Hand-over note after visiting the schools and clubs buyer

They need a sprint starting block: two sloping footplates for one runner, set to suit each athlete and firm enough to push off hard. Schools and clubs use it for training and local meets. We expect 2,000 blocks a year.

What they asked for:
- Each foot sets separately along the block, over at least 450 mm, in steps of 40 mm or less. Either foot may be in front.
- At least three foot angles, all between 40° and 85° from the track. Changing angle takes no tools and a pull of 40 N at most.
- Each face takes a spiked shoe: at least 100 mm wide and 140 mm long, with grip in the wet.
- Either footplate takes 2.5 kN square to the middle of its face, at every setting, without letting go or staying bent.
- Once set, a foot's support shifts no more than 0.5 mm fore and aft.
- The block fits a trolley shelf of 1,000 x 360 mm.
- It weighs 8.5 kg at most without loose gear, because pupils carry it.
- On synthetic track it holds with the screw-in spikes that clubs stock: M5 thread, 8 mm hexagon, 12.7 mm reach. It must also hold on cinders and grass, where staff have a hammer and ordinary spanners.
- It is left out in the rain and stored damp.

The maker is a general metal goods firm. It machines, presses, cuts, bends, welds and assembles in house, and has regular suppliers for castings, forgings, extrusions, plastic and rubber parts, springs, heat treatment, paint and plating, and standard hardware.

---

## What a 2.5 kN push does

The push acts square to the middle of the steel face, about 82 mm up from a hinge at the toe. That is 2.5 kN x 82 mm = 205 N·m, which the angle lock must hold. At the middle of the 157 mm rubber face, about 88 mm up, this moment and the lock's forces are 8% higher. The steeper the face, the more level the push. It then slides the pedal back and also tips it over its heel. Each pedal stands beside the centreline, so the push twists the frame too.

## One rail between the feet

A single channel lies between the pedals, and each pedal hooks onto its own wall. The channel is 793 mm long, 55 mm wide and 41 mm high.

| Choice | Taken | Alternative | Why it loses |
|---|---|---|---|
| Frame | one centre rail | a rail on each side | adds a second rail of about 2.2 kg |
| Pedal hold | notches | friction clamp | two faces at a friction of 0.15 need 2.5 / 0.3 = 8.3 kN of clamping |
| Notch direction | 25° slant | upright | at the 65° setting, 221 N·m tips the pedal and only 158 N·m holds it |
| Angle lock | rod across both cheeks | plunger in one cheek | 1.6 kN, 62 mm off centre, twists the footplate with 99 N·m |
| Rail and base sheet | 3 mm S700MC | 4 mm S355 | adds 1.1 kg and breaks the mass limit |

The last choice saves mass. Rail and bases weigh about 3.6 kg. In 4 mm sheet the block would weigh 8.3 + 1.1 = 9.4 kg, against a limit of 8.5. But thinner sheet raises the bending stress by 16/9. I estimate up to 320 MPa in a 4 mm base, which becomes about 570 MPa in 3 mm. S355 would stay bent; S700MC yields at 700 MPa. It needs wider folds, with an inner radius of 5 mm, and gives more under load.

## Hooking a pedal to its mark

Two 10 mm bushings, 36 mm apart, lie in neighbouring notches 10.3 mm wide. The notches run down and rearward, so a push draws the bushings in and the overhanging flanks hold them down. To move a pedal, the athlete lifts it forward and up, carries it along and drops it in.

There are 18 notches. At the 17th pair the heel would lie on the rear plate, so 16 positions remain, over 15 x 36 = 540 mm.

The rail's wall is caught between a spacer outside and a bracket inside, with 0.5 mm of play on each side. The push acts 69 mm outboard of the wall, a twist of 172 N·m. The bracket's front end and the spacer's tail, 107 mm apart, pass it on as two forces of 1.6 kN. The two brackets leave 36 mm between them inside the rail, so either foot can be in front.

## Three angles and a rod

The footplate swings on two screws at its toe. An 8 mm rod crosses the carrier behind it, 128 mm from the hinge, and lies in one of three pairs of notches, 9° apart. It carries 205 / 0.128 = 1.6 kN, or 0.8 kN a cheek. At its clip groove, 7 mm thick and 8 mm from the cheek's middle, that gives 0.8 kN x 8 mm / 33.7 mm³ = 190 MPa.

The notches point at the hinge, so the load acts square to their flanks and does not push the rod out. A leaf spring only keeps it seated. Pulling the rod 11 mm clears the teeth, and its slots stop it at 13 mm. The heel and a taller top tooth stop the pulled rod at both ends of the swing.

The spring tapers towards the rod and leaves about 40 mm bare on each side for two fingers. Its stiffness is about 1.4 N/mm. Bent 9.4 mm beforehand it gives 13 N, and about 30 N with the rod pulled.

## Two kinds of ground

Twelve spikes share the thrust, about 210 N each: four in a narrow front plate and eight in a wide crossplate. The outer spikes sit 121 mm from the centreline, outside the pedals' line of push at 94.5 mm. For cinders and grass, three 8 mm pins go through the plates and reach 121 mm below them. A tall hexagon head takes the hammer, and later the spanner.

## Pieces without dies

At 2,000 blocks, laser cutting and folding suit the large pieces. Die-cast aluminium would need dies for the bases and footplates, and thicker sections for its lower yield.

| Piece | Material | Process | What it asks of the shape |
|---|---|---|---|
| Rail | S700MC | laser, two folds, polish, chrome | notches clear of the folds; channel wider than high |
| Bases | S700MC | laser, two folds, drill, chrome | inner fold radius of 5 mm; holes drilled after folding |
| Front plate, crossplate | S235 | laser, drill, tap, polish, chrome | rounded corners |
| Footplate | S355 | laser, roll, tap, weld, chrome | large radii |
| Carrier | S235 | laser, fold, tap, weld, chrome | webs follow the footplate's back |
| Hinge barrel | S355 | saw, weld, drill and tap, chrome | holes made in line after welding |
| Hook bracket, spacer | S235 | laser, zinc; bracket tapped | flat; one shape for both sides |
| Bushing | 11SMnPb30 | turn, zinc | plain ring |
| Locking rod | 42CrMo4 | turn, harden, zinc | equal ends |
| Leaf spring | 301 stainless | laser, one bend | bend radius well above thickness |
| Pad | EPDM | die-cut, glued | even 10 mm thickness |
| Scale | 5052 aluminium | laser from anodised sheet | shallow ticks |
| Anchor pin | C45 | turn, yellow zinc | knurled top |
| Pin head | 11SMnPb30 | saw, turn, yellow zinc | blind bore |

Screws, washers, clips, spikes and the 6 mm key are bought.

## Order of assembly

1. Weld carrier and barrel to the footplate, drill and tap the barrel, then chrome.
2. Glue and screw on the pad. Fit rod, clips and spring.
3. Bolt spacer, bushings and bracket to each base.
4. Set the footplate between the cheeks, with the rod in its notches, and drive the hinge screws.
5. Stick the scale into the rail, put the spikes in the plates and screw the plates under the rail.
6. Hook in the pedals. Pack pins and key loose.

## Against the brief

| Target | Verdict |
|---|---|
| 450 mm of travel, steps up to 40 mm, either foot in front | met: 540 mm, 36 mm steps |
| Three angles within 40–85° | met: 47, 56 and 65°, taken from end to end of the face |
| No tools, 40 N | about 30 N by calculation; to be measured with the sloping flanks, which may grip the rod |
| Face 100 x 140 mm | met: 114 x 157 mm |
| Wet grip | to be tested |
| 2.5 kN at every setting | to be tested at all three; at 65°, 239 N·m holds the pedal against 221, but only 238 against 236 at the middle of the rubber, so the heel must be lengthened; the base is estimated at 500–570 MPa against 700 |
| 0.5 mm shift | **missed**: the base shifts 0.3 / cos 25° = 0.33 mm, but the rod's play of 0.8 mm in its notch and 0.4 mm in its slot adds 1.2 x 82 / 128 = 0.8 mm at the middle of the face, and the hook's side play lets the pedal yaw, for another 1 x 69 / 107 = 0.6 mm. The upper flank of each locking notch must slope, so that the spring beds the rod on the lower one, which takes the push; shorter bushings must take up the side play; the remaining fits must be worked out to 0.5 mm, and the pull measured |
| 1,000 x 360 mm | met: 882 x 319 mm |
| 8.5 kg | 8.3 kg as drawn, or 8.6 kg with pins and key; not yet shown, since sheet 3% over its thickness adds 0.2 kg: agree its tolerance with the supplier and weigh a block |
| Holds on synthetic, cinders and grass | spikes fit; grip to be tested |
| Rain and damp | metal plated, stainless or anodised except in masked holes and the scale's ticks and cut edges, open channel; to be tested |
| 2,000 a year | the chosen processes suit it, but the hours per block for cutting, folding and welding must be added up against the maker's capacity; not costed |

The weakest point is the steepest setting, 65°. There a square push tips the pedal with 221 N·m. Its own downward part and the rail's hold on the bushings give 158 N·m, and the slant adds 2.43 kN x tan 25° x 72 mm = 81 N·m, so 239 N·m holds. That is 8% to spare with the load on the heel's very edge. With the push 6 mm further up, at the middle of the rubber, it shrinks to 238 N·m against 236. The heel must therefore reach further back before release, and 65° must be tested on soft ground too. A fourth setting, at 74°, would tip the pedal with 237 N·m against 200. A pedal that tips rocks until the bushings wedge: 0.3 / (36 x sin 25°) is 1.1° of play. With the give of steel and track I estimate more than 4 mm at the toe under 1.2 kN. The slanted notches also pull up on the rail, by about 1.1 kN at full load, and the spikes or pins must hold that. Both need a test on real ground. Bushings further apart would rock less, but need a longer hook. If the rail lifts on test, each heel must rest on the rail's wall as well as on the track, and so press down what the notches pull up.

## A rail that can lift under a runner

The model below still has the straight locking notches, the long bushings and the short heels, which rest on the track alone. The rail's hold on the ground and the pedal's at 65° are untested and bar its release, because a runner could fall; the shift bars it as a missed target.

design.py (build123d, millimetres) builds the pieces and their assembly, and ends with product, the parts list, where each made piece names the folder of its shop programs. Its other words: bodies: what moves as one, the first standing still; joins: how the copies of a body hold; joints: a tree, each at 0 in the pose drawn; after: joints that move first; holds_by: the pair that keeps a setting, or hand, or load; lifts_off: kept on by its weight, or free to be pulled out; flexible: thin and springy; stops: copies that meet at the end of a range; springs: their two ends; order: each copy with the way it comes from, and how far; show: about six seconds of the product at work; beside: lies by the product; digs: goes into the ground; carries: the load of its use; yearly: how many are made in a year; spec: the ratings, loads, sizes and flows of such a product; turn: leaves its place by turning.

FILE: design.py
"""Sprint starting block: a notched steel rail on two spiked plates, and two pedals with three angles each."""
from math import asin, cos, degrees, radians, sin, sqrt

from build123d import *


SHEET, WALL, PLATE, CHAMFER = 3, 3, 6, 0.5  # WALL: rail and bases, which take the twist of the push and are of stronger steel
FOLD, WALL_FOLD = 2 * SHEET, WALL + 5  # outer radii: S235 folds to an inner radius of one thickness, S700MC to 5 mm
STANDING, HANGING = (Align.CENTER, Align.CENTER, Align.MIN), (Align.CENTER, Align.CENTER, Align.MAX)

# Rail: x runs from its front end, and z from the track under the plates.
RAIL_L, RAIL_W, RAIL_H, RAIL_CORNER = 793, 55, 41, 3
NOTCHES, PITCH, NOTCH_W, NOTCH_SLANT, TOOTH_R = 18, 36, 10.3, 25, 1.5  # the rear flanks overhang, and hold a pushed pedal down
SEAT_X, SEAT_Z = 55, 35  # where a bushing lies on the bottom of the first notch
FRONT_SCREWS, REAR_SCREWS, SCREW_D, SCREW_HOLE = (10, 34), (744, 778), 8, 9
WASHER_T, LOCK_WASHER_T = 1.6, 1.6  # the screws grip the plate's whole thickness
SCALE_X, SCALE_L, SCALE_W, SCALE_T = 47, 655, 38, 0.8
TICKS, TICK_PITCH, TICK_L, TICK_W, TICK_DEPTH, LONG_TICK = 65, 10, 12, 1, 0.3, 3

# Plates and spikes
FRONT_X, FRONT_L, CROSS_L, CROSS_W, PLATE_CORNER = -89, 134, 83, 258, 8
PIN_HOLE, PIN_MOUTH = 8.5, 12  # under its countersunk mouth the hole fits the anchor pin
CROSS_X = RAIL_L - CROSS_L / 2
FRONT_PINS, CROSS_PINS = [(-60, 0)], [(CROSS_X, y) for y in (-88, 88)]
FRONT_SPIKES = [(x, y) for x in (-81, -39) for y in (-20, 20)]
CROSS_SPIKES = [(CROSS_X + x, y) for x in (-33.5, 33.5) for y in (-121, -56, 56, 121)]
SPIKE_D, SPIKE_SINK, COLLAR_AF, COLLAR_H = 5, 6, 8, 2  # M5 thread, and a hexagon for an 8 mm spanner
NEEDLE_D, NEEDLE_L, NEEDLE_POINT, NEEDLE_TIP = 4, 12.7, 7, 0.6  # half-inch needle

# Pedal base: the origin is the middle of the hinge, and angles rise from the track.
PEDAL_W, HINGE_Z, SIDE_PLAY = 127, 15, 0.5
RIGHT_NOTCH, LEFT_NOTCH = 2, 13  # where each pedal's front bushing lies
TOE_R, CHEEK_HOLLOW, CHEEK_APEX, APEX_R, HEEL_X, HEEL_R = 9, (52, 42), (105, 90), 8, 154, 6
WINDOW_X, WINDOW_L, WINDOW_W, WINDOW_R = 70, 90, 76, 20
LOCK_R, TEETH_R, STOP_R, TIP_R = 128, 135, 142, 1
LOCK_ANGLES, LOCK_STEP, LOCK_W, ROD_ANGLE = 3, 9, 8.8, 8  # the rod lies in the lowest notch; at a fourth angle a push would tip the pedal
LOCK_CORNER = 3  # tighter than the rod, which bears on a notch's flank and cannot ride up its corner
SWING = (LOCK_ANGLES - 1) * LOCK_STEP

# Hook: the rail's wall lies between spacer and bracket.
HOOK_X, HOOK_Z, BOLT_D, BOLT_HOLE = 64, SEAT_Z - HINGE_Z, 6, 6.3
HOOK_BOLTS = [(HOOK_X + k * PITCH, HOOK_Z) for k in (0, 1)]
BRACKET_L, BRACKET_H, BRACKET_R, BRACKET_RISE = 70, 26, 2, 4
BUSH_D, BUSH_BORE, BUSH_L = 10, 6.1, WALL + 2 * SIDE_PLAY  # the close bores keep the bushings one pitch apart
SPACER_X, SPACER_H, SPACER_R = HOOK_X + (PITCH - BRACKET_L) / 2, 38, 3  # it keeps the rod's end off the rail
TAIL_H = 17  # the spacer's tail runs under the rod to the heel, and bears on the rail when the pedal twists

# Footplate: its face runs from the hinge barrel through a hollow and over a crown.
BARREL_D, BARREL_L = 12, PEDAL_W - 2 * WALL - 2 * SIDE_PLAY
HINGE_D, HINGE_L, HINGE_SHANK, HINGE_HOLE = 6, 25, 17, 6.2  # headless M6 screws; the cheeks run on their plain shanks
SHANK_BORE, SHANK_DEPTH = 6.1, HINGE_SHANK - WALL - SIDE_PLAY - CHAMFER  # a shank seats on this bore's floor, just proud of the cheek
HINGE_THREAD, HINGE_CORE, HINGE_DEPTH = 23, 5, 27
FOOT_W, FOOT_T, FOOT_CORNER = 114, 5, 2
TOE_ANGLE, TOE_L, HOLLOW_R, HOLLOW_A, MIDDLE_L, CROWN_R, CROWN_A, TOP_L = 30, 16, 100, 28, 36, 100, 13, 42
FOOT_START = sqrt((BARREL_D / 2) ** 2 - (BARREL_D / 2 - FOOT_T) ** 2)  # where its edge meets the barrel
PAD_T, TONGUE_L, TONGUE_W = 10, 9, 100  # the rubber's fine grain comes with the sheet and is drawn smooth
PAD_SCREWS = [(48, -37.5), (48, 37.5), (74, 0), (132, -37.5), (132, 37.5)]  # up the face, across it
PAD_SCREW_D, PAD_HOLE, PAD_SQUEEZE = 5, 5.5, 2  # glue holds the pad; the screws, drawn down into it, keep it from peeling

# Carrier, locking rod and leaf spring
CARRIER_W, NOSE_R, BRIDGE_TILT = 106, 13, 47
WEB_START, WEB_END_W, THROAT_R, BRIDGE_X, BRIDGE_L = 46, 7, 106, 2, 24
ROD_D, ROD_L, PULL, SLOT_PLAY, OVERRUN = 8, PEDAL_W + 3, 13, 0.4, 1  # the slots run on past the seated rod
CLIP_D, CLIP_T, GROOVE_D, GROOVE_W, GROOVE_Y = 14, 0.9, 7, 0.95, CARRIER_W / 2 + 1  # DIN 6799 clips outside the webs
BRIDGE_R = (LOCK_R + PULL) * sin(radians(BRIDGE_TILT + ROD_ANGLE)) + NOSE_R + FOLD
BRIDGE = Plane.XY.rotated((0, BRIDGE_TILT, 0)).offset(BRIDGE_R)  # the bridge's upper face
LEAF_T, LEAF_W, LEAF_FOOT, LEAF_R, LEAF_TIP, LEAF_CORNER = 0.6, 48, 24, 4, 9, 3
LEAF_TIP_W = 16  # the leg tapers, and leaves the rod bare for two fingers on each side
LEAF_FREE = 10  # degrees of preload: about 13 N on the seated rod, 30 N when it is pulled
LEAF_SCREWS, LEAF_SCREW_D, LEAF_HOLE = [(BRIDGE_X + 10, y) for y in (-16, 0, 16)], 3, 3.4

# Loose pieces
PIN_D, PIN_L, PIN_POINT, PIN_TIP = 8, 127, 14, 0.8
HEAD_AF, HEAD_L, HEAD_CHAMFER = 17, 25, 1.5
HEAD_BORE, HEAD_DEPTH = 7.9, 16  # the knurled shank is pressed to the floor of this hole
PIN_PLACES = [(217, -76), (253, -99), (291, -123)]
KEY_AF, KEY_LONG, KEY_SHORT, KEY_R, KEY_PLACE = 6, 96, 38, 9, (417, -95)  # ISO 2936, for the M8 plate screws


def polar(r, angle, side=0):
    """The point r along a ray and `side` to its left."""
    return Vector(r, side).rotate(Axis.Z, angle)


def channel(width, height, thickness, fold):
    """Section of a folded channel, standing on its back."""
    with BuildSketch() as section:
        RectangleRounded(width, 2 * height, fold, align=(Align.CENTER, Align.MIN))
        offset(amount=-thickness, mode=Mode.SUBTRACT)
        split(bisect_by=Plane.XZ.offset(-height))
    return section.sketch


def rail_wall():
    with BuildSketch() as wall:
        with Locations((0, PLATE)):
            Rectangle(RAIL_L, RAIL_H, align=Align.MIN)
        fillet(wall.vertices().group_by(Axis.Y)[-1], RAIL_CORNER)
        with Locations([(SEAT_X + k * PITCH, SEAT_Z) for k in range(NOTCHES)]):
            SlotCenterPoint(polar(RAIL_H, 90 + NOTCH_SLANT), polar((NOTCH_W - BUSH_D) / 2, 90 + NOTCH_SLANT), NOTCH_W, mode=Mode.SUBTRACT)
        fillet(wall.vertices().group_by(Axis.Y)[-1].sort_by(Axis.X)[1:-1], TOOTH_R)
    return wall.sketch


def make_rail():
    with BuildPart() as rail:
        with BuildSketch(Plane.YZ):
            add(Pos(0, PLATE) * channel(RAIL_W, RAIL_H, WALL, WALL_FOLD))
        extrude(amount=RAIL_L)
        with BuildSketch(Plane.XZ):
            add(rail_wall())
        extrude(amount=RAIL_W, both=True, mode=Mode.INTERSECT)
        with Locations([(x, 0, PLATE) for x in FRONT_SCREWS + REAR_SCREWS]):
            Hole(SCREW_HOLE / 2)
    return rail.part


def make_scale():
    with BuildPart() as scale:
        Box(SCALE_L, SCALE_W, SCALE_T, align=(Align.MIN, Align.CENTER, Align.MIN))
        with BuildSketch(Plane.XY.offset(SCALE_T)):
            with Locations([((k + 1) * TICK_PITCH, y * (SCALE_W - TICK_L) / 2) for k in range(TICKS) for y in (-1, 1)]):
                Rectangle(TICK_W, TICK_L)
            with Locations([((k + 1) * TICK_PITCH, 0) for k in range(LONG_TICK, TICKS, 5)]):
                Rectangle(TICK_W, SCALE_W)
        extrude(amount=-TICK_DEPTH, mode=Mode.SUBTRACT)
    return scale.part


def ground_plate(x, length, width, pins, spikes, screws):
    with BuildPart() as plate:
        with BuildSketch(), Locations((x, 0)):
            RectangleRounded(length, width, PLATE_CORNER)
        extrude(amount=PLATE)
        with Locations([(*at, PLATE) for at in pins]):
            CounterSinkHole(PIN_HOLE / 2, PIN_MOUTH / 2, PLATE, 90)
        with Locations(spikes), Locations(Rot(180, 0, 0)):
            CounterSinkHole(SPIKE_D / 2, SPIKE_SINK / 2, PLATE, 90)  # M5
        with Locations([(at, 0) for at in screws]):
            Hole(SCREW_D / 2)  # M8
    return plate.part


def make_front_plate():
    return ground_plate(FRONT_X + FRONT_L / 2, FRONT_L, RAIL_W, FRONT_PINS, FRONT_SPIKES, FRONT_SCREWS)


def make_crossplate():
    return ground_plate(CROSS_X, CROSS_L, CROSS_W, CROSS_PINS, CROSS_SPIKES, REAR_SCREWS)


def cheek():
    """Side view of a base. The top tooth and the heel stand out, and stop the pulled rod at both ends."""
    top = ROD_ANGLE + SWING
    heel = polar((HEEL_X - LOCK_W / 2 * sin(radians(ROD_ANGLE))) / cos(radians(ROD_ANGLE)), ROD_ANGLE, -LOCK_W / 2)
    low, high = polar(sqrt(TEETH_R**2 - LOCK_W**2 / 4), ROD_ANGLE, -LOCK_W / 2), polar(TEETH_R, top)
    stop, toe, shoulder = polar(STOP_R, top, LOCK_W / 2), polar(TOE_R, 90 + TOE_ANGLE / 2), (0, WALL_FOLD - HINGE_Z)
    with BuildSketch() as side:
        with BuildLine():
            Polyline(shoulder, (0, -HINGE_Z), (HEEL_X, -HINGE_Z), heel, low)
            RadiusArc(low, high, -TEETH_R)
            Polyline(high, polar(TEETH_R, top, LOCK_W / 2), stop, CHEEK_APEX)
            ThreePointArc(CHEEK_APEX, CHEEK_HOLLOW, toe)
            ThreePointArc(toe, (-TOE_R, 0), shoulder)
        make_face()
        fillet(side.vertices().sort_by(Axis.Y)[-1], APEX_R)
        fillet(side.vertices().sort_by_distance(heel)[0], HEEL_R)
        with PolarLocations(LOCK_R - ROD_D / 2, LOCK_ANGLES, ROD_ANGLE, LOCK_ANGLES * LOCK_STEP):
            RectangleRounded(HEEL_X, LOCK_W, LOCK_CORNER, align=(Align.MIN, Align.CENTER), mode=Mode.SUBTRACT)
        tips = [v for v in side.vertices() if abs(Vector(v).length - TEETH_R) < 0.01]
        fillet(tips + [side.vertices().sort_by_distance(stop)[0]], TIP_R)
    return side.sketch


def window():
    with BuildSketch() as opening, Locations((WINDOW_X, 0)):
        RectangleRounded(WINDOW_L, WINDOW_W, WINDOW_R)
    return opening.sketch


def base(hook):
    """A pedal's base; hook is +1 or -1, the side that lies against the rail."""
    with BuildPart() as part:
        with BuildSketch(Plane.YZ.offset(-TOE_R)):
            add(Pos(0, -HINGE_Z) * channel(PEDAL_W, HEEL_X, WALL, WALL_FOLD))
        extrude(amount=TOE_R + HEEL_X)
        with BuildSketch(Plane.XZ):
            add(cheek())
            Circle(HINGE_HOLE / 2, mode=Mode.SUBTRACT)
        extrude(amount=PEDAL_W, both=True, mode=Mode.INTERSECT)
        extrude(Pos(0, 0, -HINGE_Z) * window(), WALL, mode=Mode.SUBTRACT)
        with BuildSketch(Plane.XZ), Locations(HOOK_BOLTS):
            Circle(BOLT_HOLE / 2)
        extrude(amount=-hook * PEDAL_W, mode=Mode.SUBTRACT)
    return part.part


def make_left_base():
    return base(1)


def make_right_base():
    return base(-1)


def sole(lift, start=0):
    """Side view of the footplate's face, or of the line `lift` in front of it."""
    with BuildLine() as line:
        toe = PolarLine(polar(start, TOE_ANGLE, BARREL_D / 2 + lift), TOE_L - start, TOE_ANGLE)
        hollow = JernArc(toe @ 1, toe % 1, HOLLOW_R - lift, HOLLOW_A)
        middle = PolarLine(hollow @ 1, MIDDLE_L, TOE_ANGLE + HOLLOW_A)
        crown = JernArc(middle @ 1, middle % 1, CROWN_R + lift, -CROWN_A)
        PolarLine(crown @ 1, TOP_L, TOE_ANGLE + HOLLOW_A - CROWN_A)
    return line.wire()


def on_sole(along, across=0):
    """A place on the footplate's face, with z pointing out of it."""
    face = sole(0)
    at, way = face @ (along / face.length), face % (along / face.length)
    return Location(Plane((at.X, across, at.Y), x_dir=(way.X, 0, way.Y), z_dir=(-way.Y, 0, way.X)))


def make_footplate():
    with BuildPart() as plate:
        with BuildSketch(Plane.XZ):
            trace(sole(-FOOT_T / 2, FOOT_START).edges(), FOOT_T)
        extrude(amount=FOOT_W / 2, both=True)
        fillet(plate.faces().sort_by(Axis.X)[-1].edges().sort_by(SortBy.LENGTH)[:2], FOOT_CORNER)
        with Locations([on_sole(*at) for at in PAD_SCREWS]):
            Hole(PAD_SCREW_D / 2, 2 * FOOT_T)  # M5
    return plate.part


def make_pad():
    with BuildPart() as pad:
        with BuildSketch(Plane.XZ):
            trace(sole(PAD_T / 2, FOOT_START - TONGUE_L).edges(), PAD_T)
        extrude(amount=FOOT_W / 2, both=True)
        fillet(pad.faces().sort_by(Axis.X)[-1].edges().sort_by(SortBy.LENGTH)[:2], FOOT_CORNER)
        with Locations([on_sole(FOOT_START, y * FOOT_W / 2) for y in (-1, 1)]):
            Box(2 * TONGUE_L, FOOT_W - TONGUE_W, 3 * PAD_T, align=(Align.MAX, Align.CENTER, Align.CENTER), mode=Mode.SUBTRACT)
        with Locations([on_sole(*at) for at in PAD_SCREWS]):
            Hole(PAD_HOLE / 2, 2 * PAD_T)
    return pad.part


def make_barrel():
    with BuildPart() as barrel:
        Cylinder(BARREL_D / 2, BARREL_L)
        with Locations(barrel.faces().filter_by(GeomType.PLANE)):
            Hole(HINGE_CORE / 2, HINGE_DEPTH)
            CounterBoreHole(HINGE_D / 2, SHANK_BORE / 2, SHANK_DEPTH, HINGE_THREAD)  # M6
    return barrel.part


def web():
    """Side view of the carrier: its front edge lies on the footplate's back."""
    down, up = polar(1, -BRIDGE_TILT), polar(1, 90 - BRIDGE_TILT)
    nose, edge = polar(LOCK_R + PULL, ROD_ANGLE), up * (BRIDGE_R - FOLD)
    back = sole(-FOOT_T)
    back = back.trim(WEB_START / back.length, 1)
    foot = back @ 0 + (back % 0).rotate(Axis.Z, -90) * WEB_END_W
    throat, chin = (polar(r, ROD_ANGLE, -NOSE_R) for r in (THROAT_R, LOCK_R + PULL))
    with BuildSketch() as side:
        with BuildLine():
            add(back)
            Polyline(back @ 0, foot, throat, chin)
            TangentArc(chin, nose + up * NOSE_R, tangent=chin - throat)
            Line(nose + up * NOSE_R, back @ 1)
        make_face()
        split(bisect_by=Plane(edge, z_dir=-up))
        with Locations(Location(edge + down * BRIDGE_X, -BRIDGE_TILT)):
            Rectangle(BRIDGE_L, FOLD, align=Align.MIN)
        SlotCenterPoint(polar(LOCK_R + (PULL - OVERRUN) / 2, ROD_ANGLE), nose, ROD_D + SLOT_PLAY, mode=Mode.SUBTRACT)
    return side.sketch


def make_carrier():
    with BuildPart() as carrier:
        with BuildSketch(Plane(BRIDGE.origin, x_dir=(0, -1, 0), z_dir=BRIDGE.x_dir)):
            add(channel(CARRIER_W, BRIDGE_R, SHEET, FOLD))
        extrude(amount=LOCK_R, both=True)
        with BuildSketch(Plane.XZ):
            add(web())
        extrude(amount=CARRIER_W, both=True, mode=Mode.INTERSECT)
        with Locations(BRIDGE), Locations(LEAF_SCREWS):
            Hole(LEAF_SCREW_D / 2, SHEET)  # M3
    return carrier.part


def make_rod():
    with BuildPart() as rod:
        Cylinder(ROD_D / 2, ROD_L)
        chamfer(rod.edges().filter_by(GeomType.CIRCLE), CHAMFER)
        with BuildSketch(Plane.XZ), Locations([(GROOVE_D / 2, end * (GROOVE_Y + GROOVE_W / 2)) for end in (-1, 1)]):
            Rectangle(ROD_D, GROOVE_W, align=(Align.MIN, Align.CENTER))
        revolve(axis=Axis.Z, mode=Mode.SUBTRACT)
    return rod.part


def leaf_leg():
    """Angle and length of the spring's leg, from its bend to where it bears on the rod."""
    span = polar(LOCK_R, ROD_ANGLE + BRIDGE_TILT) - Vector(BRIDGE_X + LEAF_FOOT, BRIDGE_R - LEAF_R)
    lean = asin((ROD_D / 2 - LEAF_R) / span.length)
    return degrees(asin(-span.Y / span.length) - lean), span.length * cos(lean)


def leaf_taper():
    """The spring's leg, laid flat along x from the end of its bend."""
    length = leaf_leg()[1] + LEAF_TIP
    with BuildSketch() as leg:
        Polygon((0, -LEAF_W / 2), (length, -LEAF_TIP_W / 2), (length, LEAF_TIP_W / 2), (0, LEAF_W / 2), align=None)
        fillet(leg.vertices().group_by(Axis.X)[-1], LEAF_CORNER)
    return leg.sketch


def make_leaf_spring():
    angle = leaf_leg()[0]
    with BuildPart() as leaf:
        with BuildSketch(Plane.XZ):
            with BuildLine():
                foot = PolarLine((BRIDGE_X, LEAF_T / 2), LEAF_FOOT, 0)
                bend = JernArc(foot @ 1, foot % 1, LEAF_R + LEAF_T / 2, -angle)
            trace(line_width=LEAF_T)
        extrude(amount=LEAF_W / 2, both=True)
        with BuildSketch(Location(Plane.XZ.from_local_coords(bend @ 1), (0, angle, 0))):
            add(leaf_taper())
        extrude(amount=LEAF_T / 2, both=True)
        with Locations(LEAF_SCREWS):
            Hole(LEAF_HOLE / 2)
    return leaf.part


def make_bracket():
    with BuildPart() as bracket:
        with BuildSketch(), Locations((0, BRACKET_RISE)):
            RectangleRounded(BRACKET_L, BRACKET_H, BRACKET_R)
        extrude(amount=PLATE)
        with GridLocations(PITCH, 0, 2, 1):
            Hole(BOLT_D / 2)  # M6
    return bracket.part


def spacer_outline():
    with BuildSketch() as outline:
        with Locations((SPACER_X, WALL_FOLD - HINGE_Z)):
            Rectangle(BRACKET_L, SPACER_H, align=Align.MIN)
            Rectangle(HEEL_X - SPACER_X, TAIL_H, align=Align.MIN)
        fillet(outline.vertices(), SPACER_R)
        with Locations(HOOK_BOLTS):
            Circle(BOLT_HOLE / 2, mode=Mode.SUBTRACT)
    return outline.sketch


def make_spacer():
    with BuildPart() as spacer:
        extrude(spacer_outline(), SHEET / 2, both=True)
    return spacer.part


def ring(outside, bore, height):
    with BuildPart() as part:
        Cylinder(outside / 2, height, align=STANDING)
        Hole(bore / 2)
    return part.part


def make_bushing():
    return ring(BUSH_D, BUSH_BORE, BUSH_L)


def make_pin_shank():
    with BuildPart() as shank:
        with BuildSketch(Plane.XZ):
            Polygon((0, HEAD_DEPTH), (0, -PIN_L), (PIN_TIP / 2, -PIN_L), (PIN_D / 2, PIN_POINT - PIN_L), (PIN_D / 2, HEAD_DEPTH), align=None)
        revolve(axis=Axis.Z)
        chamfer(shank.edges().sort_by(Axis.Z)[-1], CHAMFER)
    return shank.part


def make_pin_head():
    with BuildPart() as head:
        Cylinder(HEAD_AF / 2 + HEAD_CHAMFER, HEAD_L, align=STANDING)
        chamfer(head.edges().filter_by(GeomType.CIRCLE), HEAD_CHAMFER)
        with BuildSketch():
            RegularPolygon(HEAD_AF / 2, 6, major_radius=False)
        extrude(amount=HEAD_L, mode=Mode.INTERSECT)
        with Locations(Rot(180, 0, 0)):
            CounterSinkHole(HEAD_BORE / 2, HEAD_BORE / 2 + CHAMFER, HEAD_DEPTH, 90)
    return head.part


# Bought parts. Lock washers are drawn without their slits and clips without their lobes
def screw(d, length, head_d, head_h, key, dome):
    with BuildPart() as part:
        Cylinder(head_d / 2, head_h, align=STANDING)
        fillet(part.edges().sort_by(Axis.Z)[-1], dome)
        with BuildSketch(Plane.XY.offset(head_h)):
            RegularPolygon(key / 2, 6, major_radius=False)
        extrude(amount=-0.55 * head_h, mode=Mode.SUBTRACT)
        Cylinder(d / 2, length, align=HANGING)
    return part.part


def make_bolt():
    with BuildPart() as bolt:
        with BuildSketch():
            RegularPolygon(10 / 2, 6, major_radius=False)
        extrude(amount=4)
        Cylinder(BOLT_D / 2, 16, align=HANGING)
    return bolt.part


def make_hinge_screw():
    with BuildPart() as part:
        Cylinder(HINGE_D / 2, HINGE_L, align=HANGING)
        chamfer(part.edges().filter_by(GeomType.CIRCLE), CHAMFER)
        with BuildSketch():
            RegularPolygon(3 / 2, 6, major_radius=False)
        extrude(amount=-3.5, mode=Mode.SUBTRACT)
    return part.part


def make_clip():
    with BuildPart() as clip:
        add(ring(CLIP_D, GROOVE_D, CLIP_T))
        Box(CLIP_D, 5.84, CLIP_T, align=(Align.MIN, Align.CENTER, Align.MIN), mode=Mode.SUBTRACT)
    return clip.part

def make_spike():
    with BuildPart() as spike:
        Cylinder(SPIKE_D / 2, PLATE, align=STANDING)
        with BuildSketch():
            RegularPolygon(COLLAR_AF / 2, 6, major_radius=False)
        extrude(amount=-COLLAR_H)
        with BuildSketch(Plane.XZ):
            Polygon((0, 0), (0, -NEEDLE_L), (NEEDLE_TIP / 2, -NEEDLE_L), (NEEDLE_D / 2, NEEDLE_POINT - NEEDLE_L), (NEEDLE_D / 2, 0), align=None)
        revolve(axis=Axis.Z)
    return spike.part


def make_hex_key():
    with BuildPart() as key:
        with BuildLine():
            FilletPolyline((KEY_AF / 2 - KEY_LONG, 0), (0, 0), (0, KEY_AF / 2 - KEY_SHORT), radius=KEY_R)
        with BuildSketch(Plane.YZ.offset(KEY_AF / 2 - KEY_LONG)):
            RegularPolygon(KEY_AF / 2, 6, major_radius=False)
        sweep()
    return key.part


# Places. Pedal 1 is the right foot's, on the +y side.
TRACK = Pos(0, 0, NEEDLE_L)  # in use the spikes are sunk, and plates and pedals lie on this level; on a hard floor the pedals hang in their notches
PEDAL_Y = RAIL_W / 2 + SIDE_PLAY + SHEET + PEDAL_W / 2
HINGES = [Vector(SEAT_X + notch * PITCH - HOOK_X, side * PEDAL_Y, NEEDLE_L + HINGE_Z) for notch, side in ((RIGHT_NOTCH, 1), (LEFT_NOTCH, -1))]
PEDALS = [Pos(at) for at in HINGES]

HOOKS = [pedal * Pos(HOOK_X + PITCH / 2, -side * (PEDAL_W / 2 + SHEET), HOOK_Z) * Rot(90, 90 - 90 * side, 0) for pedal, side in zip(PEDALS, (1, -1))]
ROD_WAY = Vector(cos(radians(ROD_ANGLE)), 0, sin(radians(ROD_ANGLE)))
RODS = [pedal * Rot(0, -ROD_ANGLE, 0) * Pos(LOCK_R, 0) * Rot(90, 0, 0) for pedal in PEDALS]
PIN_LEAN = degrees(asin((HEAD_AF - PIN_D) / 2 / (PIN_L - PIN_POINT)))
PINS = [Pos(x, y) * Rot(0, -PIN_LEAN, 0) * Pos(0, 0, HEAD_AF / 2) * Rot(0, 90, 0) * Rot(0, 0, 90) for x, y in PIN_PLACES]
RAIL_FLOOR = PLATE + WALL
SCREW_PLACES = [TRACK * Pos(x, 0, RAIL_FLOOR) for x in FRONT_SCREWS + REAR_SCREWS]

if __name__ == "__main__":
    spike, bolt, bushing, spacer, hinge_screw, clip = make_spike(), make_bolt(), make_bushing(), make_spacer(), make_hinge_screw(), make_clip()
    footplate, pad, barrel, carrier, rod, leaf = make_footplate(), make_pad(), make_barrel(), make_carrier(), make_rod(), make_leaf_spring()
    bracket, shank, head = make_bracket(), make_pin_shank(), make_pin_head()
    plate_screw, pad_screw, leaf_screw = screw(SCREW_D, 14, 13, 8, KEY_AF, 0.7), screw(PAD_SCREW_D, 12, 9.5, 2.75, 3, 2.5), screw(LEAF_SCREW_D, 4, 5.7, 1.65, 2, 1.5)
    washer, lock_washer = ring(16, 8.4, WASHER_T), ring(14.8, 8.1, LOCK_WASHER_T)
    assembly = Compound(children=[
        TRACK * make_rail(),  # Rail-1
        TRACK * Pos(SCALE_X, 0, RAIL_FLOOR) * make_scale(),  # Scale-1
        TRACK * make_front_plate(),  # Front plate-1
        TRACK * make_crossplate(),  # Crossplate-1
        *[TRACK * Pos(at) * spike for at in FRONT_SPIKES + CROSS_SPIKES],  # Spike
        *[place * washer for place in SCREW_PLACES],  # Washer
        *[place * Pos(0, 0, WASHER_T) * lock_washer for place in SCREW_PLACES],  # Lock washer
        *[place * Pos(0, 0, WASHER_T + LOCK_WASHER_T) * plate_screw for place in SCREW_PLACES],  # Plate screw
        PEDALS[0] * make_right_base(),  # Right base-1
        PEDALS[1] * make_left_base(),  # Left base-1
        *[pedal * Pos(0, -side * (PEDAL_W + SHEET) / 2) * Rot(90, 0, 0) * spacer for pedal, side in zip(PEDALS, (1, -1))],  # Spacer
        *[hook * Pos(0, 0, BUSH_L) * bracket for hook in HOOKS],  # Hook bracket
        *[hook * Pos(x * PITCH / 2, 0) * bushing for hook in HOOKS for x in (-1, 1)],  # Bushing
        *[hook * Pos(x * PITCH / 2, 0, -SHEET - WALL) * Rot(180, 0, 0) * bolt for hook in HOOKS for x in (-1, 1)],  # Bracket bolt, thread lock
        *[pedal * footplate for pedal in PEDALS],  # Footplate
        *[pedal * carrier for pedal in PEDALS],  # Carrier
        *[pedal * Rot(90, 0, 0) * barrel for pedal in PEDALS],  # Hinge barrel
        *[pedal * Rot(a, 0, 0) * Pos(0, 0, PEDAL_W / 2 + CHAMFER) * hinge_screw for pedal in PEDALS for a in (90, -90)],  # Hinge screw, thread lock
        *[pedal * pad for pedal in PEDALS],  # Pad
        *[pedal * on_sole(*at) * Pos(0, 0, PAD_T - PAD_SQUEEZE) * pad_screw for pedal in PEDALS for at in PAD_SCREWS],  # Pad screw, thread lock
        *[place * rod for place in RODS],  # Locking rod
        *[place * Rot(a, 0, 180) * Pos(0, 0, GROOVE_Y) * clip for place in RODS for a in (0, 180)],  # Rod clip
        *[pedal * BRIDGE.location * leaf for pedal in PEDALS],  # Leaf spring
        *[pedal * BRIDGE.location * Pos(x, y, LEAF_T) * leaf_screw for pedal in PEDALS for x, y in LEAF_SCREWS],  # Spring screw, thread lock
        *[place * shank for place in PINS],  # Anchor pin
        *[place * head for place in PINS],  # Pin head
        Pos(*KEY_PLACE, KEY_AF / 2) * make_hex_key(),  # Hex key-1
    ])


def copies(piece, count, of=1):
    return [f"{piece}-{(of - 1) * count + k + 1}" for k in range(count)]


UP, DOWN = [0, 0, 1], [0, 0, -1]
# A pedal has no pivot on the rail: the hand lifts it straight up its notches, carries it along, and lets it down on their bottoms.
LIFT_ARC, LIFT = 1150, 1
NOTCH_WAY = Vector(-sin(radians(NOTCH_SLANT)), 0, cos(radians(NOTCH_SLANT)))
FACE_WAY = on_sole(*PAD_SCREWS[2]).z_axis.direction

product = {"name": "Sprint starting block", "yearly": 2000,
    "pieces": {
        "Rail": {"folder": "rail", "material": "structural steel S700MC", "finish": "chrome"},
        "Scale": {"folder": "scale", "material": "aluminium 5052-H32", "finish": "#141a46 anodised aluminium", "inside": "aluminium"},
        "Front plate": {"folder": "front_plate", "material": "mild steel S235", "finish": "chrome"},
        "Crossplate": {"folder": "crossplate", "material": "mild steel S235", "finish": "chrome"},
        "Right base": {"folder": "right_base", "material": "structural steel S700MC", "finish": "chrome"},
        "Left base": {"folder": "left_base", "material": "structural steel S700MC", "finish": "chrome"},
        "Hook bracket": {"folder": "bracket", "material": "mild steel S235", "finish": "zinc steel"},
        "Spacer": {"folder": "spacer", "material": "mild steel S235", "finish": "zinc steel"},
        "Bushing": {"folder": "bushing", "material": "free-cutting steel 11SMnPb30", "finish": "zinc steel"},
        "Footplate": {"folder": "footplate", "material": "structural steel S355", "finish": "chrome"},
        "Carrier": {"folder": "carrier", "material": "mild steel S235", "finish": "chrome"},
        "Hinge barrel": {"folder": "barrel", "material": "structural steel S355", "finish": "chrome"},
        "Pad": {"folder": "pad", "material": "rubber EPDM", "finish": "#0a38e6 rubber"},
        "Locking rod": {"folder": "rod", "material": "alloy steel 42CrMo4", "finish": "zinc steel"},
        "Leaf spring": {"folder": "leaf_spring", "material": "stainless spring steel 301", "finish": "stainless steel", "flexible": True},
        "Anchor pin": {"folder": "pin_shank", "material": "steel C45", "finish": "yellow zinc"},
        "Pin head": {"folder": "pin_head", "material": "free-cutting steel 11SMnPb30", "finish": "yellow zinc"},
        "Plate screw": {"bought": "ISO4762 M8x14", "finish": "zinc steel"},
        "Washer": {"bought": "ISO7089 M8", "finish": "zinc steel"},
        "Lock washer": {"bought": "spring lock washer DIN 128 M8", "material": "spring steel", "finish": "zinc steel"},
        "Spike": {"bought": "track needle spike 1/2 inch, M5, hardened", "material": "bolt steel 23MnB4", "finish": "zinc steel",
                  "threads": [{"male": True, "d": SPIKE_D, "pitch": 0.8, "from": [0, 0, 0], "to": [0, 0, PLATE]}]},
        "Bracket bolt, thread lock": {"bought": "ISO4017 M6x16", "finish": "zinc flake"},
        "Hinge screw, thread lock": {"bought": "headless screw with shank DIN 427 M6x25, hexagon socket", "material": "stainless steel 304", "finish": "stainless steel",
                                     "threads": [{"male": True, "d": HINGE_D, "pitch": 1, "from": [0, 0, -HINGE_SHANK], "to": [0, 0, -HINGE_L]}]},
        "Rod clip": {"bought": "DIN6799 7", "finish": "stainless steel", "flexible": True},
        "Pad screw, thread lock": {"bought": "ISO7380 M5x12", "finish": "stainless steel"},
        "Spring screw, thread lock": {"bought": "ISO7380 M3x4", "finish": "stainless steel"},
        "Hex key": {"bought": "hex key ISO 2936 6 mm", "material": "alloy steel 42CrMo4", "finish": "yellow zinc"},
    },
    "bodies": {"frame": ["Rail-1"]}, "joins": [["Scale-1", "Rail-1", "glue"]], "joints": [], "stops": [], "springs": [], "carries": [],
    "spec": {"size": [882, 319, None], "grams": 8600, "use": "outdoor"},
    "digs": copies("Spike", 12),
    "beside": copies("Anchor pin", 3) + copies("Pin head", 3) + ["Hex key-1"],
    "order": [
        {"put": ["Rail-1"]},
        {"put": ["Scale-1"], "from": UP, "travel": 50},
        {"group": "front", "steps": [{"put": ["Front plate-1"]}, {"put": copies("Spike", 4), "from": DOWN, "travel": 10}]},
        {"group": "rear", "steps": [{"put": ["Crossplate-1"]}, {"put": copies("Spike", 12)[4:], "from": DOWN, "travel": 10}]},
        {"put": ["@front"], "from": DOWN, "travel": 20},
        {"put": ["@rear"], "from": DOWN, "travel": 20},
        {"put": copies("Washer", 4), "from": UP, "travel": 50},
        {"put": copies("Lock washer", 4), "from": UP, "travel": 50},
        {"put": copies("Plate screw", 4), "from": UP, "travel": 50}],
    "show": [{"move": {"right pedal.turn": LIFT, "left pedal.turn": LIFT}, "seconds": 0.6},
             {"move": {"right pedal.slide": 4 * PITCH, "left pedal.slide": 2 * PITCH}, "seconds": 1.6},
             {"move": {"right pedal.turn": 0, "left pedal.turn": 0}, "seconds": 0.6},
             {"move": {"right rod.slide": PULL, "left rod.slide": PULL}, "seconds": 0.7},
             {"move": {"right angle": LOCK_STEP, "left angle": SWING}, "seconds": 1.6},
             {"move": {"right rod.slide": 0, "left rod.slide": 0}, "seconds": 0.7}],
}

for n, name, side, notch in ((1, "right", 1, RIGHT_NOTCH), (2, "left", -1, LEFT_NOTCH)):
    hinge, seat = HINGES[n - 1], f"{name.title()} base-1"
    plate, webs, tube, rubber, bar, spring = (f"{piece}-{n}" for piece in ("Footplate", "Carrier", "Hinge barrel", "Pad", "Locking rod", "Leaf spring"))
    hook, shim = f"Hook bracket-{n}", f"Spacer-{n}"
    bushes, bolts, pins, clips = (copies(piece, 2, n) for piece in ("Bushing", "Bracket bolt, thread lock", "Hinge screw, thread lock", "Rod clip"))
    buttons, screws = copies("Pad screw, thread lock", 5, n), copies("Spring screw, thread lock", 3, n)
    product["bodies"] |= {f"{name} base": [seat, shim, hook, *bushes, *bolts], f"{name} rod": [bar, *clips],
                          f"{name} footplate": [plate, webs, tube, rubber, spring, *buttons, *pins, *screws]}
    product["joins"] += [[webs, plate, "weld"], [tube, plate, "weld"], [rubber, plate, "glue"]]
    product["joints"] += [
        {"name": f"{name} pedal", "type": "turn-slide", "on": "frame", "moves": f"{name} base", "axis": [1, 0, 0], "about": [0, -1, 0],
         "at": HOOKS[n - 1].position - NOTCH_WAY.rotate(Axis.Y, 90 + LIFT / 3) * LIFT_ARC, "lifts_off": True, "after": {f"{name} pedal.turn": LIFT},
         "range": {"turn": [0, LIFT], "slide": [-notch * PITCH, (NOTCHES - 3 - notch) * PITCH]}},  # until the heel is at the crossplate
        {"name": f"{name} angle", "type": "hinge", "on": f"{name} base", "moves": f"{name} footplate", "at": hinge, "axis": [0, -1, 0],
         "range": [0, SWING], "after": {f"{name} rod.slide": PULL}, "holds_by": [bar, seat]},
        {"name": f"{name} rod", "type": "turn-slide", "on": f"{name} footplate", "moves": f"{name} rod", "at": RODS[n - 1].position, "axis": ROD_WAY,
         "about": [0, 1, 0], "range": {"slide": [0, PULL], "turn": [-180, 180]}}]  # the rod is free to roll
    product["stops"] += [{"joint": f"{name} pedal.turn", "at": 0, "between": [bushes[0], "Rail-1"]},
                         *[{"joint": f"{name} angle", "at": at, "between": [bar, seat]} for at in (0, SWING)],
                         {"joint": f"{name} rod.slide", "at": 0, "between": [bar, seat]},
                         {"joint": f"{name} rod.slide", "at": PULL, "between": [bar, webs]}]
    product["springs"] += [{"copy": spring, "from": [f"{name} footplate", hinge + BRIDGE.from_local_coords((LEAF_SCREWS[0][0], 0, 0))],
                            "to": [f"{name} rod", RODS[n - 1].position + ROD_WAY * ROD_D / 2]}]
    product["carries"] += [{"on": [rubber], "newtons": 2500, "way": -FACE_WAY}]  # the sunk spikes, or the anchor pins, pass this to the ground
    product["order"] += [
        {"group": f"{name} footplate", "steps": [
            {"put": [plate]},
            {"put": [webs], "from": -FACE_WAY, "travel": 40},
            {"put": [tube], "from": -FACE_WAY, "travel": 20},  # the weldment is drilled and chromed before the pad goes on
            {"put": [rubber], "from": FACE_WAY, "travel": 30},
            *[{"put": [button], "from": on_sole(*at).z_axis.direction, "travel": 25} for button, at in zip(buttons, PAD_SCREWS)],
            {"put": [bar], "from": [0, side, 0], "travel": ROD_L},
            {"put": clips, "from": ROD_WAY, "travel": 20},
            {"put": [spring], "from": BRIDGE.z_dir, "travel": 30},
            {"put": screws, "from": BRIDGE.z_dir, "travel": 20}]},
        {"group": f"{name} pedal", "steps": [
            {"put": [seat]},
            {"put": [shim], "from": [0, -side, 0], "travel": 10},
            {"put": bushes, "from": [0, -side, 0], "travel": 10},
            {"put": [hook], "from": [0, -side, 0], "travel": 10},
            {"put": bolts, "from": [0, side, 0], "travel": 20},
            {"put": [f"@{name} footplate"], "path": [ROD_WAY * 16, [0, 0, 130]]},
            {"put": pins[:1], "from": [0, -1, 0], "travel": 30},
            {"put": pins[1:], "from": [0, 1, 0], "travel": 30}]},
        {"put": [f"@{name} pedal"], "from": NOTCH_WAY, "travel": 60}]

for n in (1, 2, 3):
    product["joins"] += [[f"Anchor pin-{n}", f"Pin head-{n}", "press"]]
    product["order"] += [{"group": f"pin {n}", "steps": [{"put": [f"Anchor pin-{n}"]}, {"put": [f"Pin head-{n}"], "from": PINS[0].z_axis.direction, "travel": 20}]},
                         {"put": [f"@pin {n}"], "from": UP, "travel": 30}]
product["order"] += [{"put": ["Hex key-1"], "from": UP, "travel": 20}]
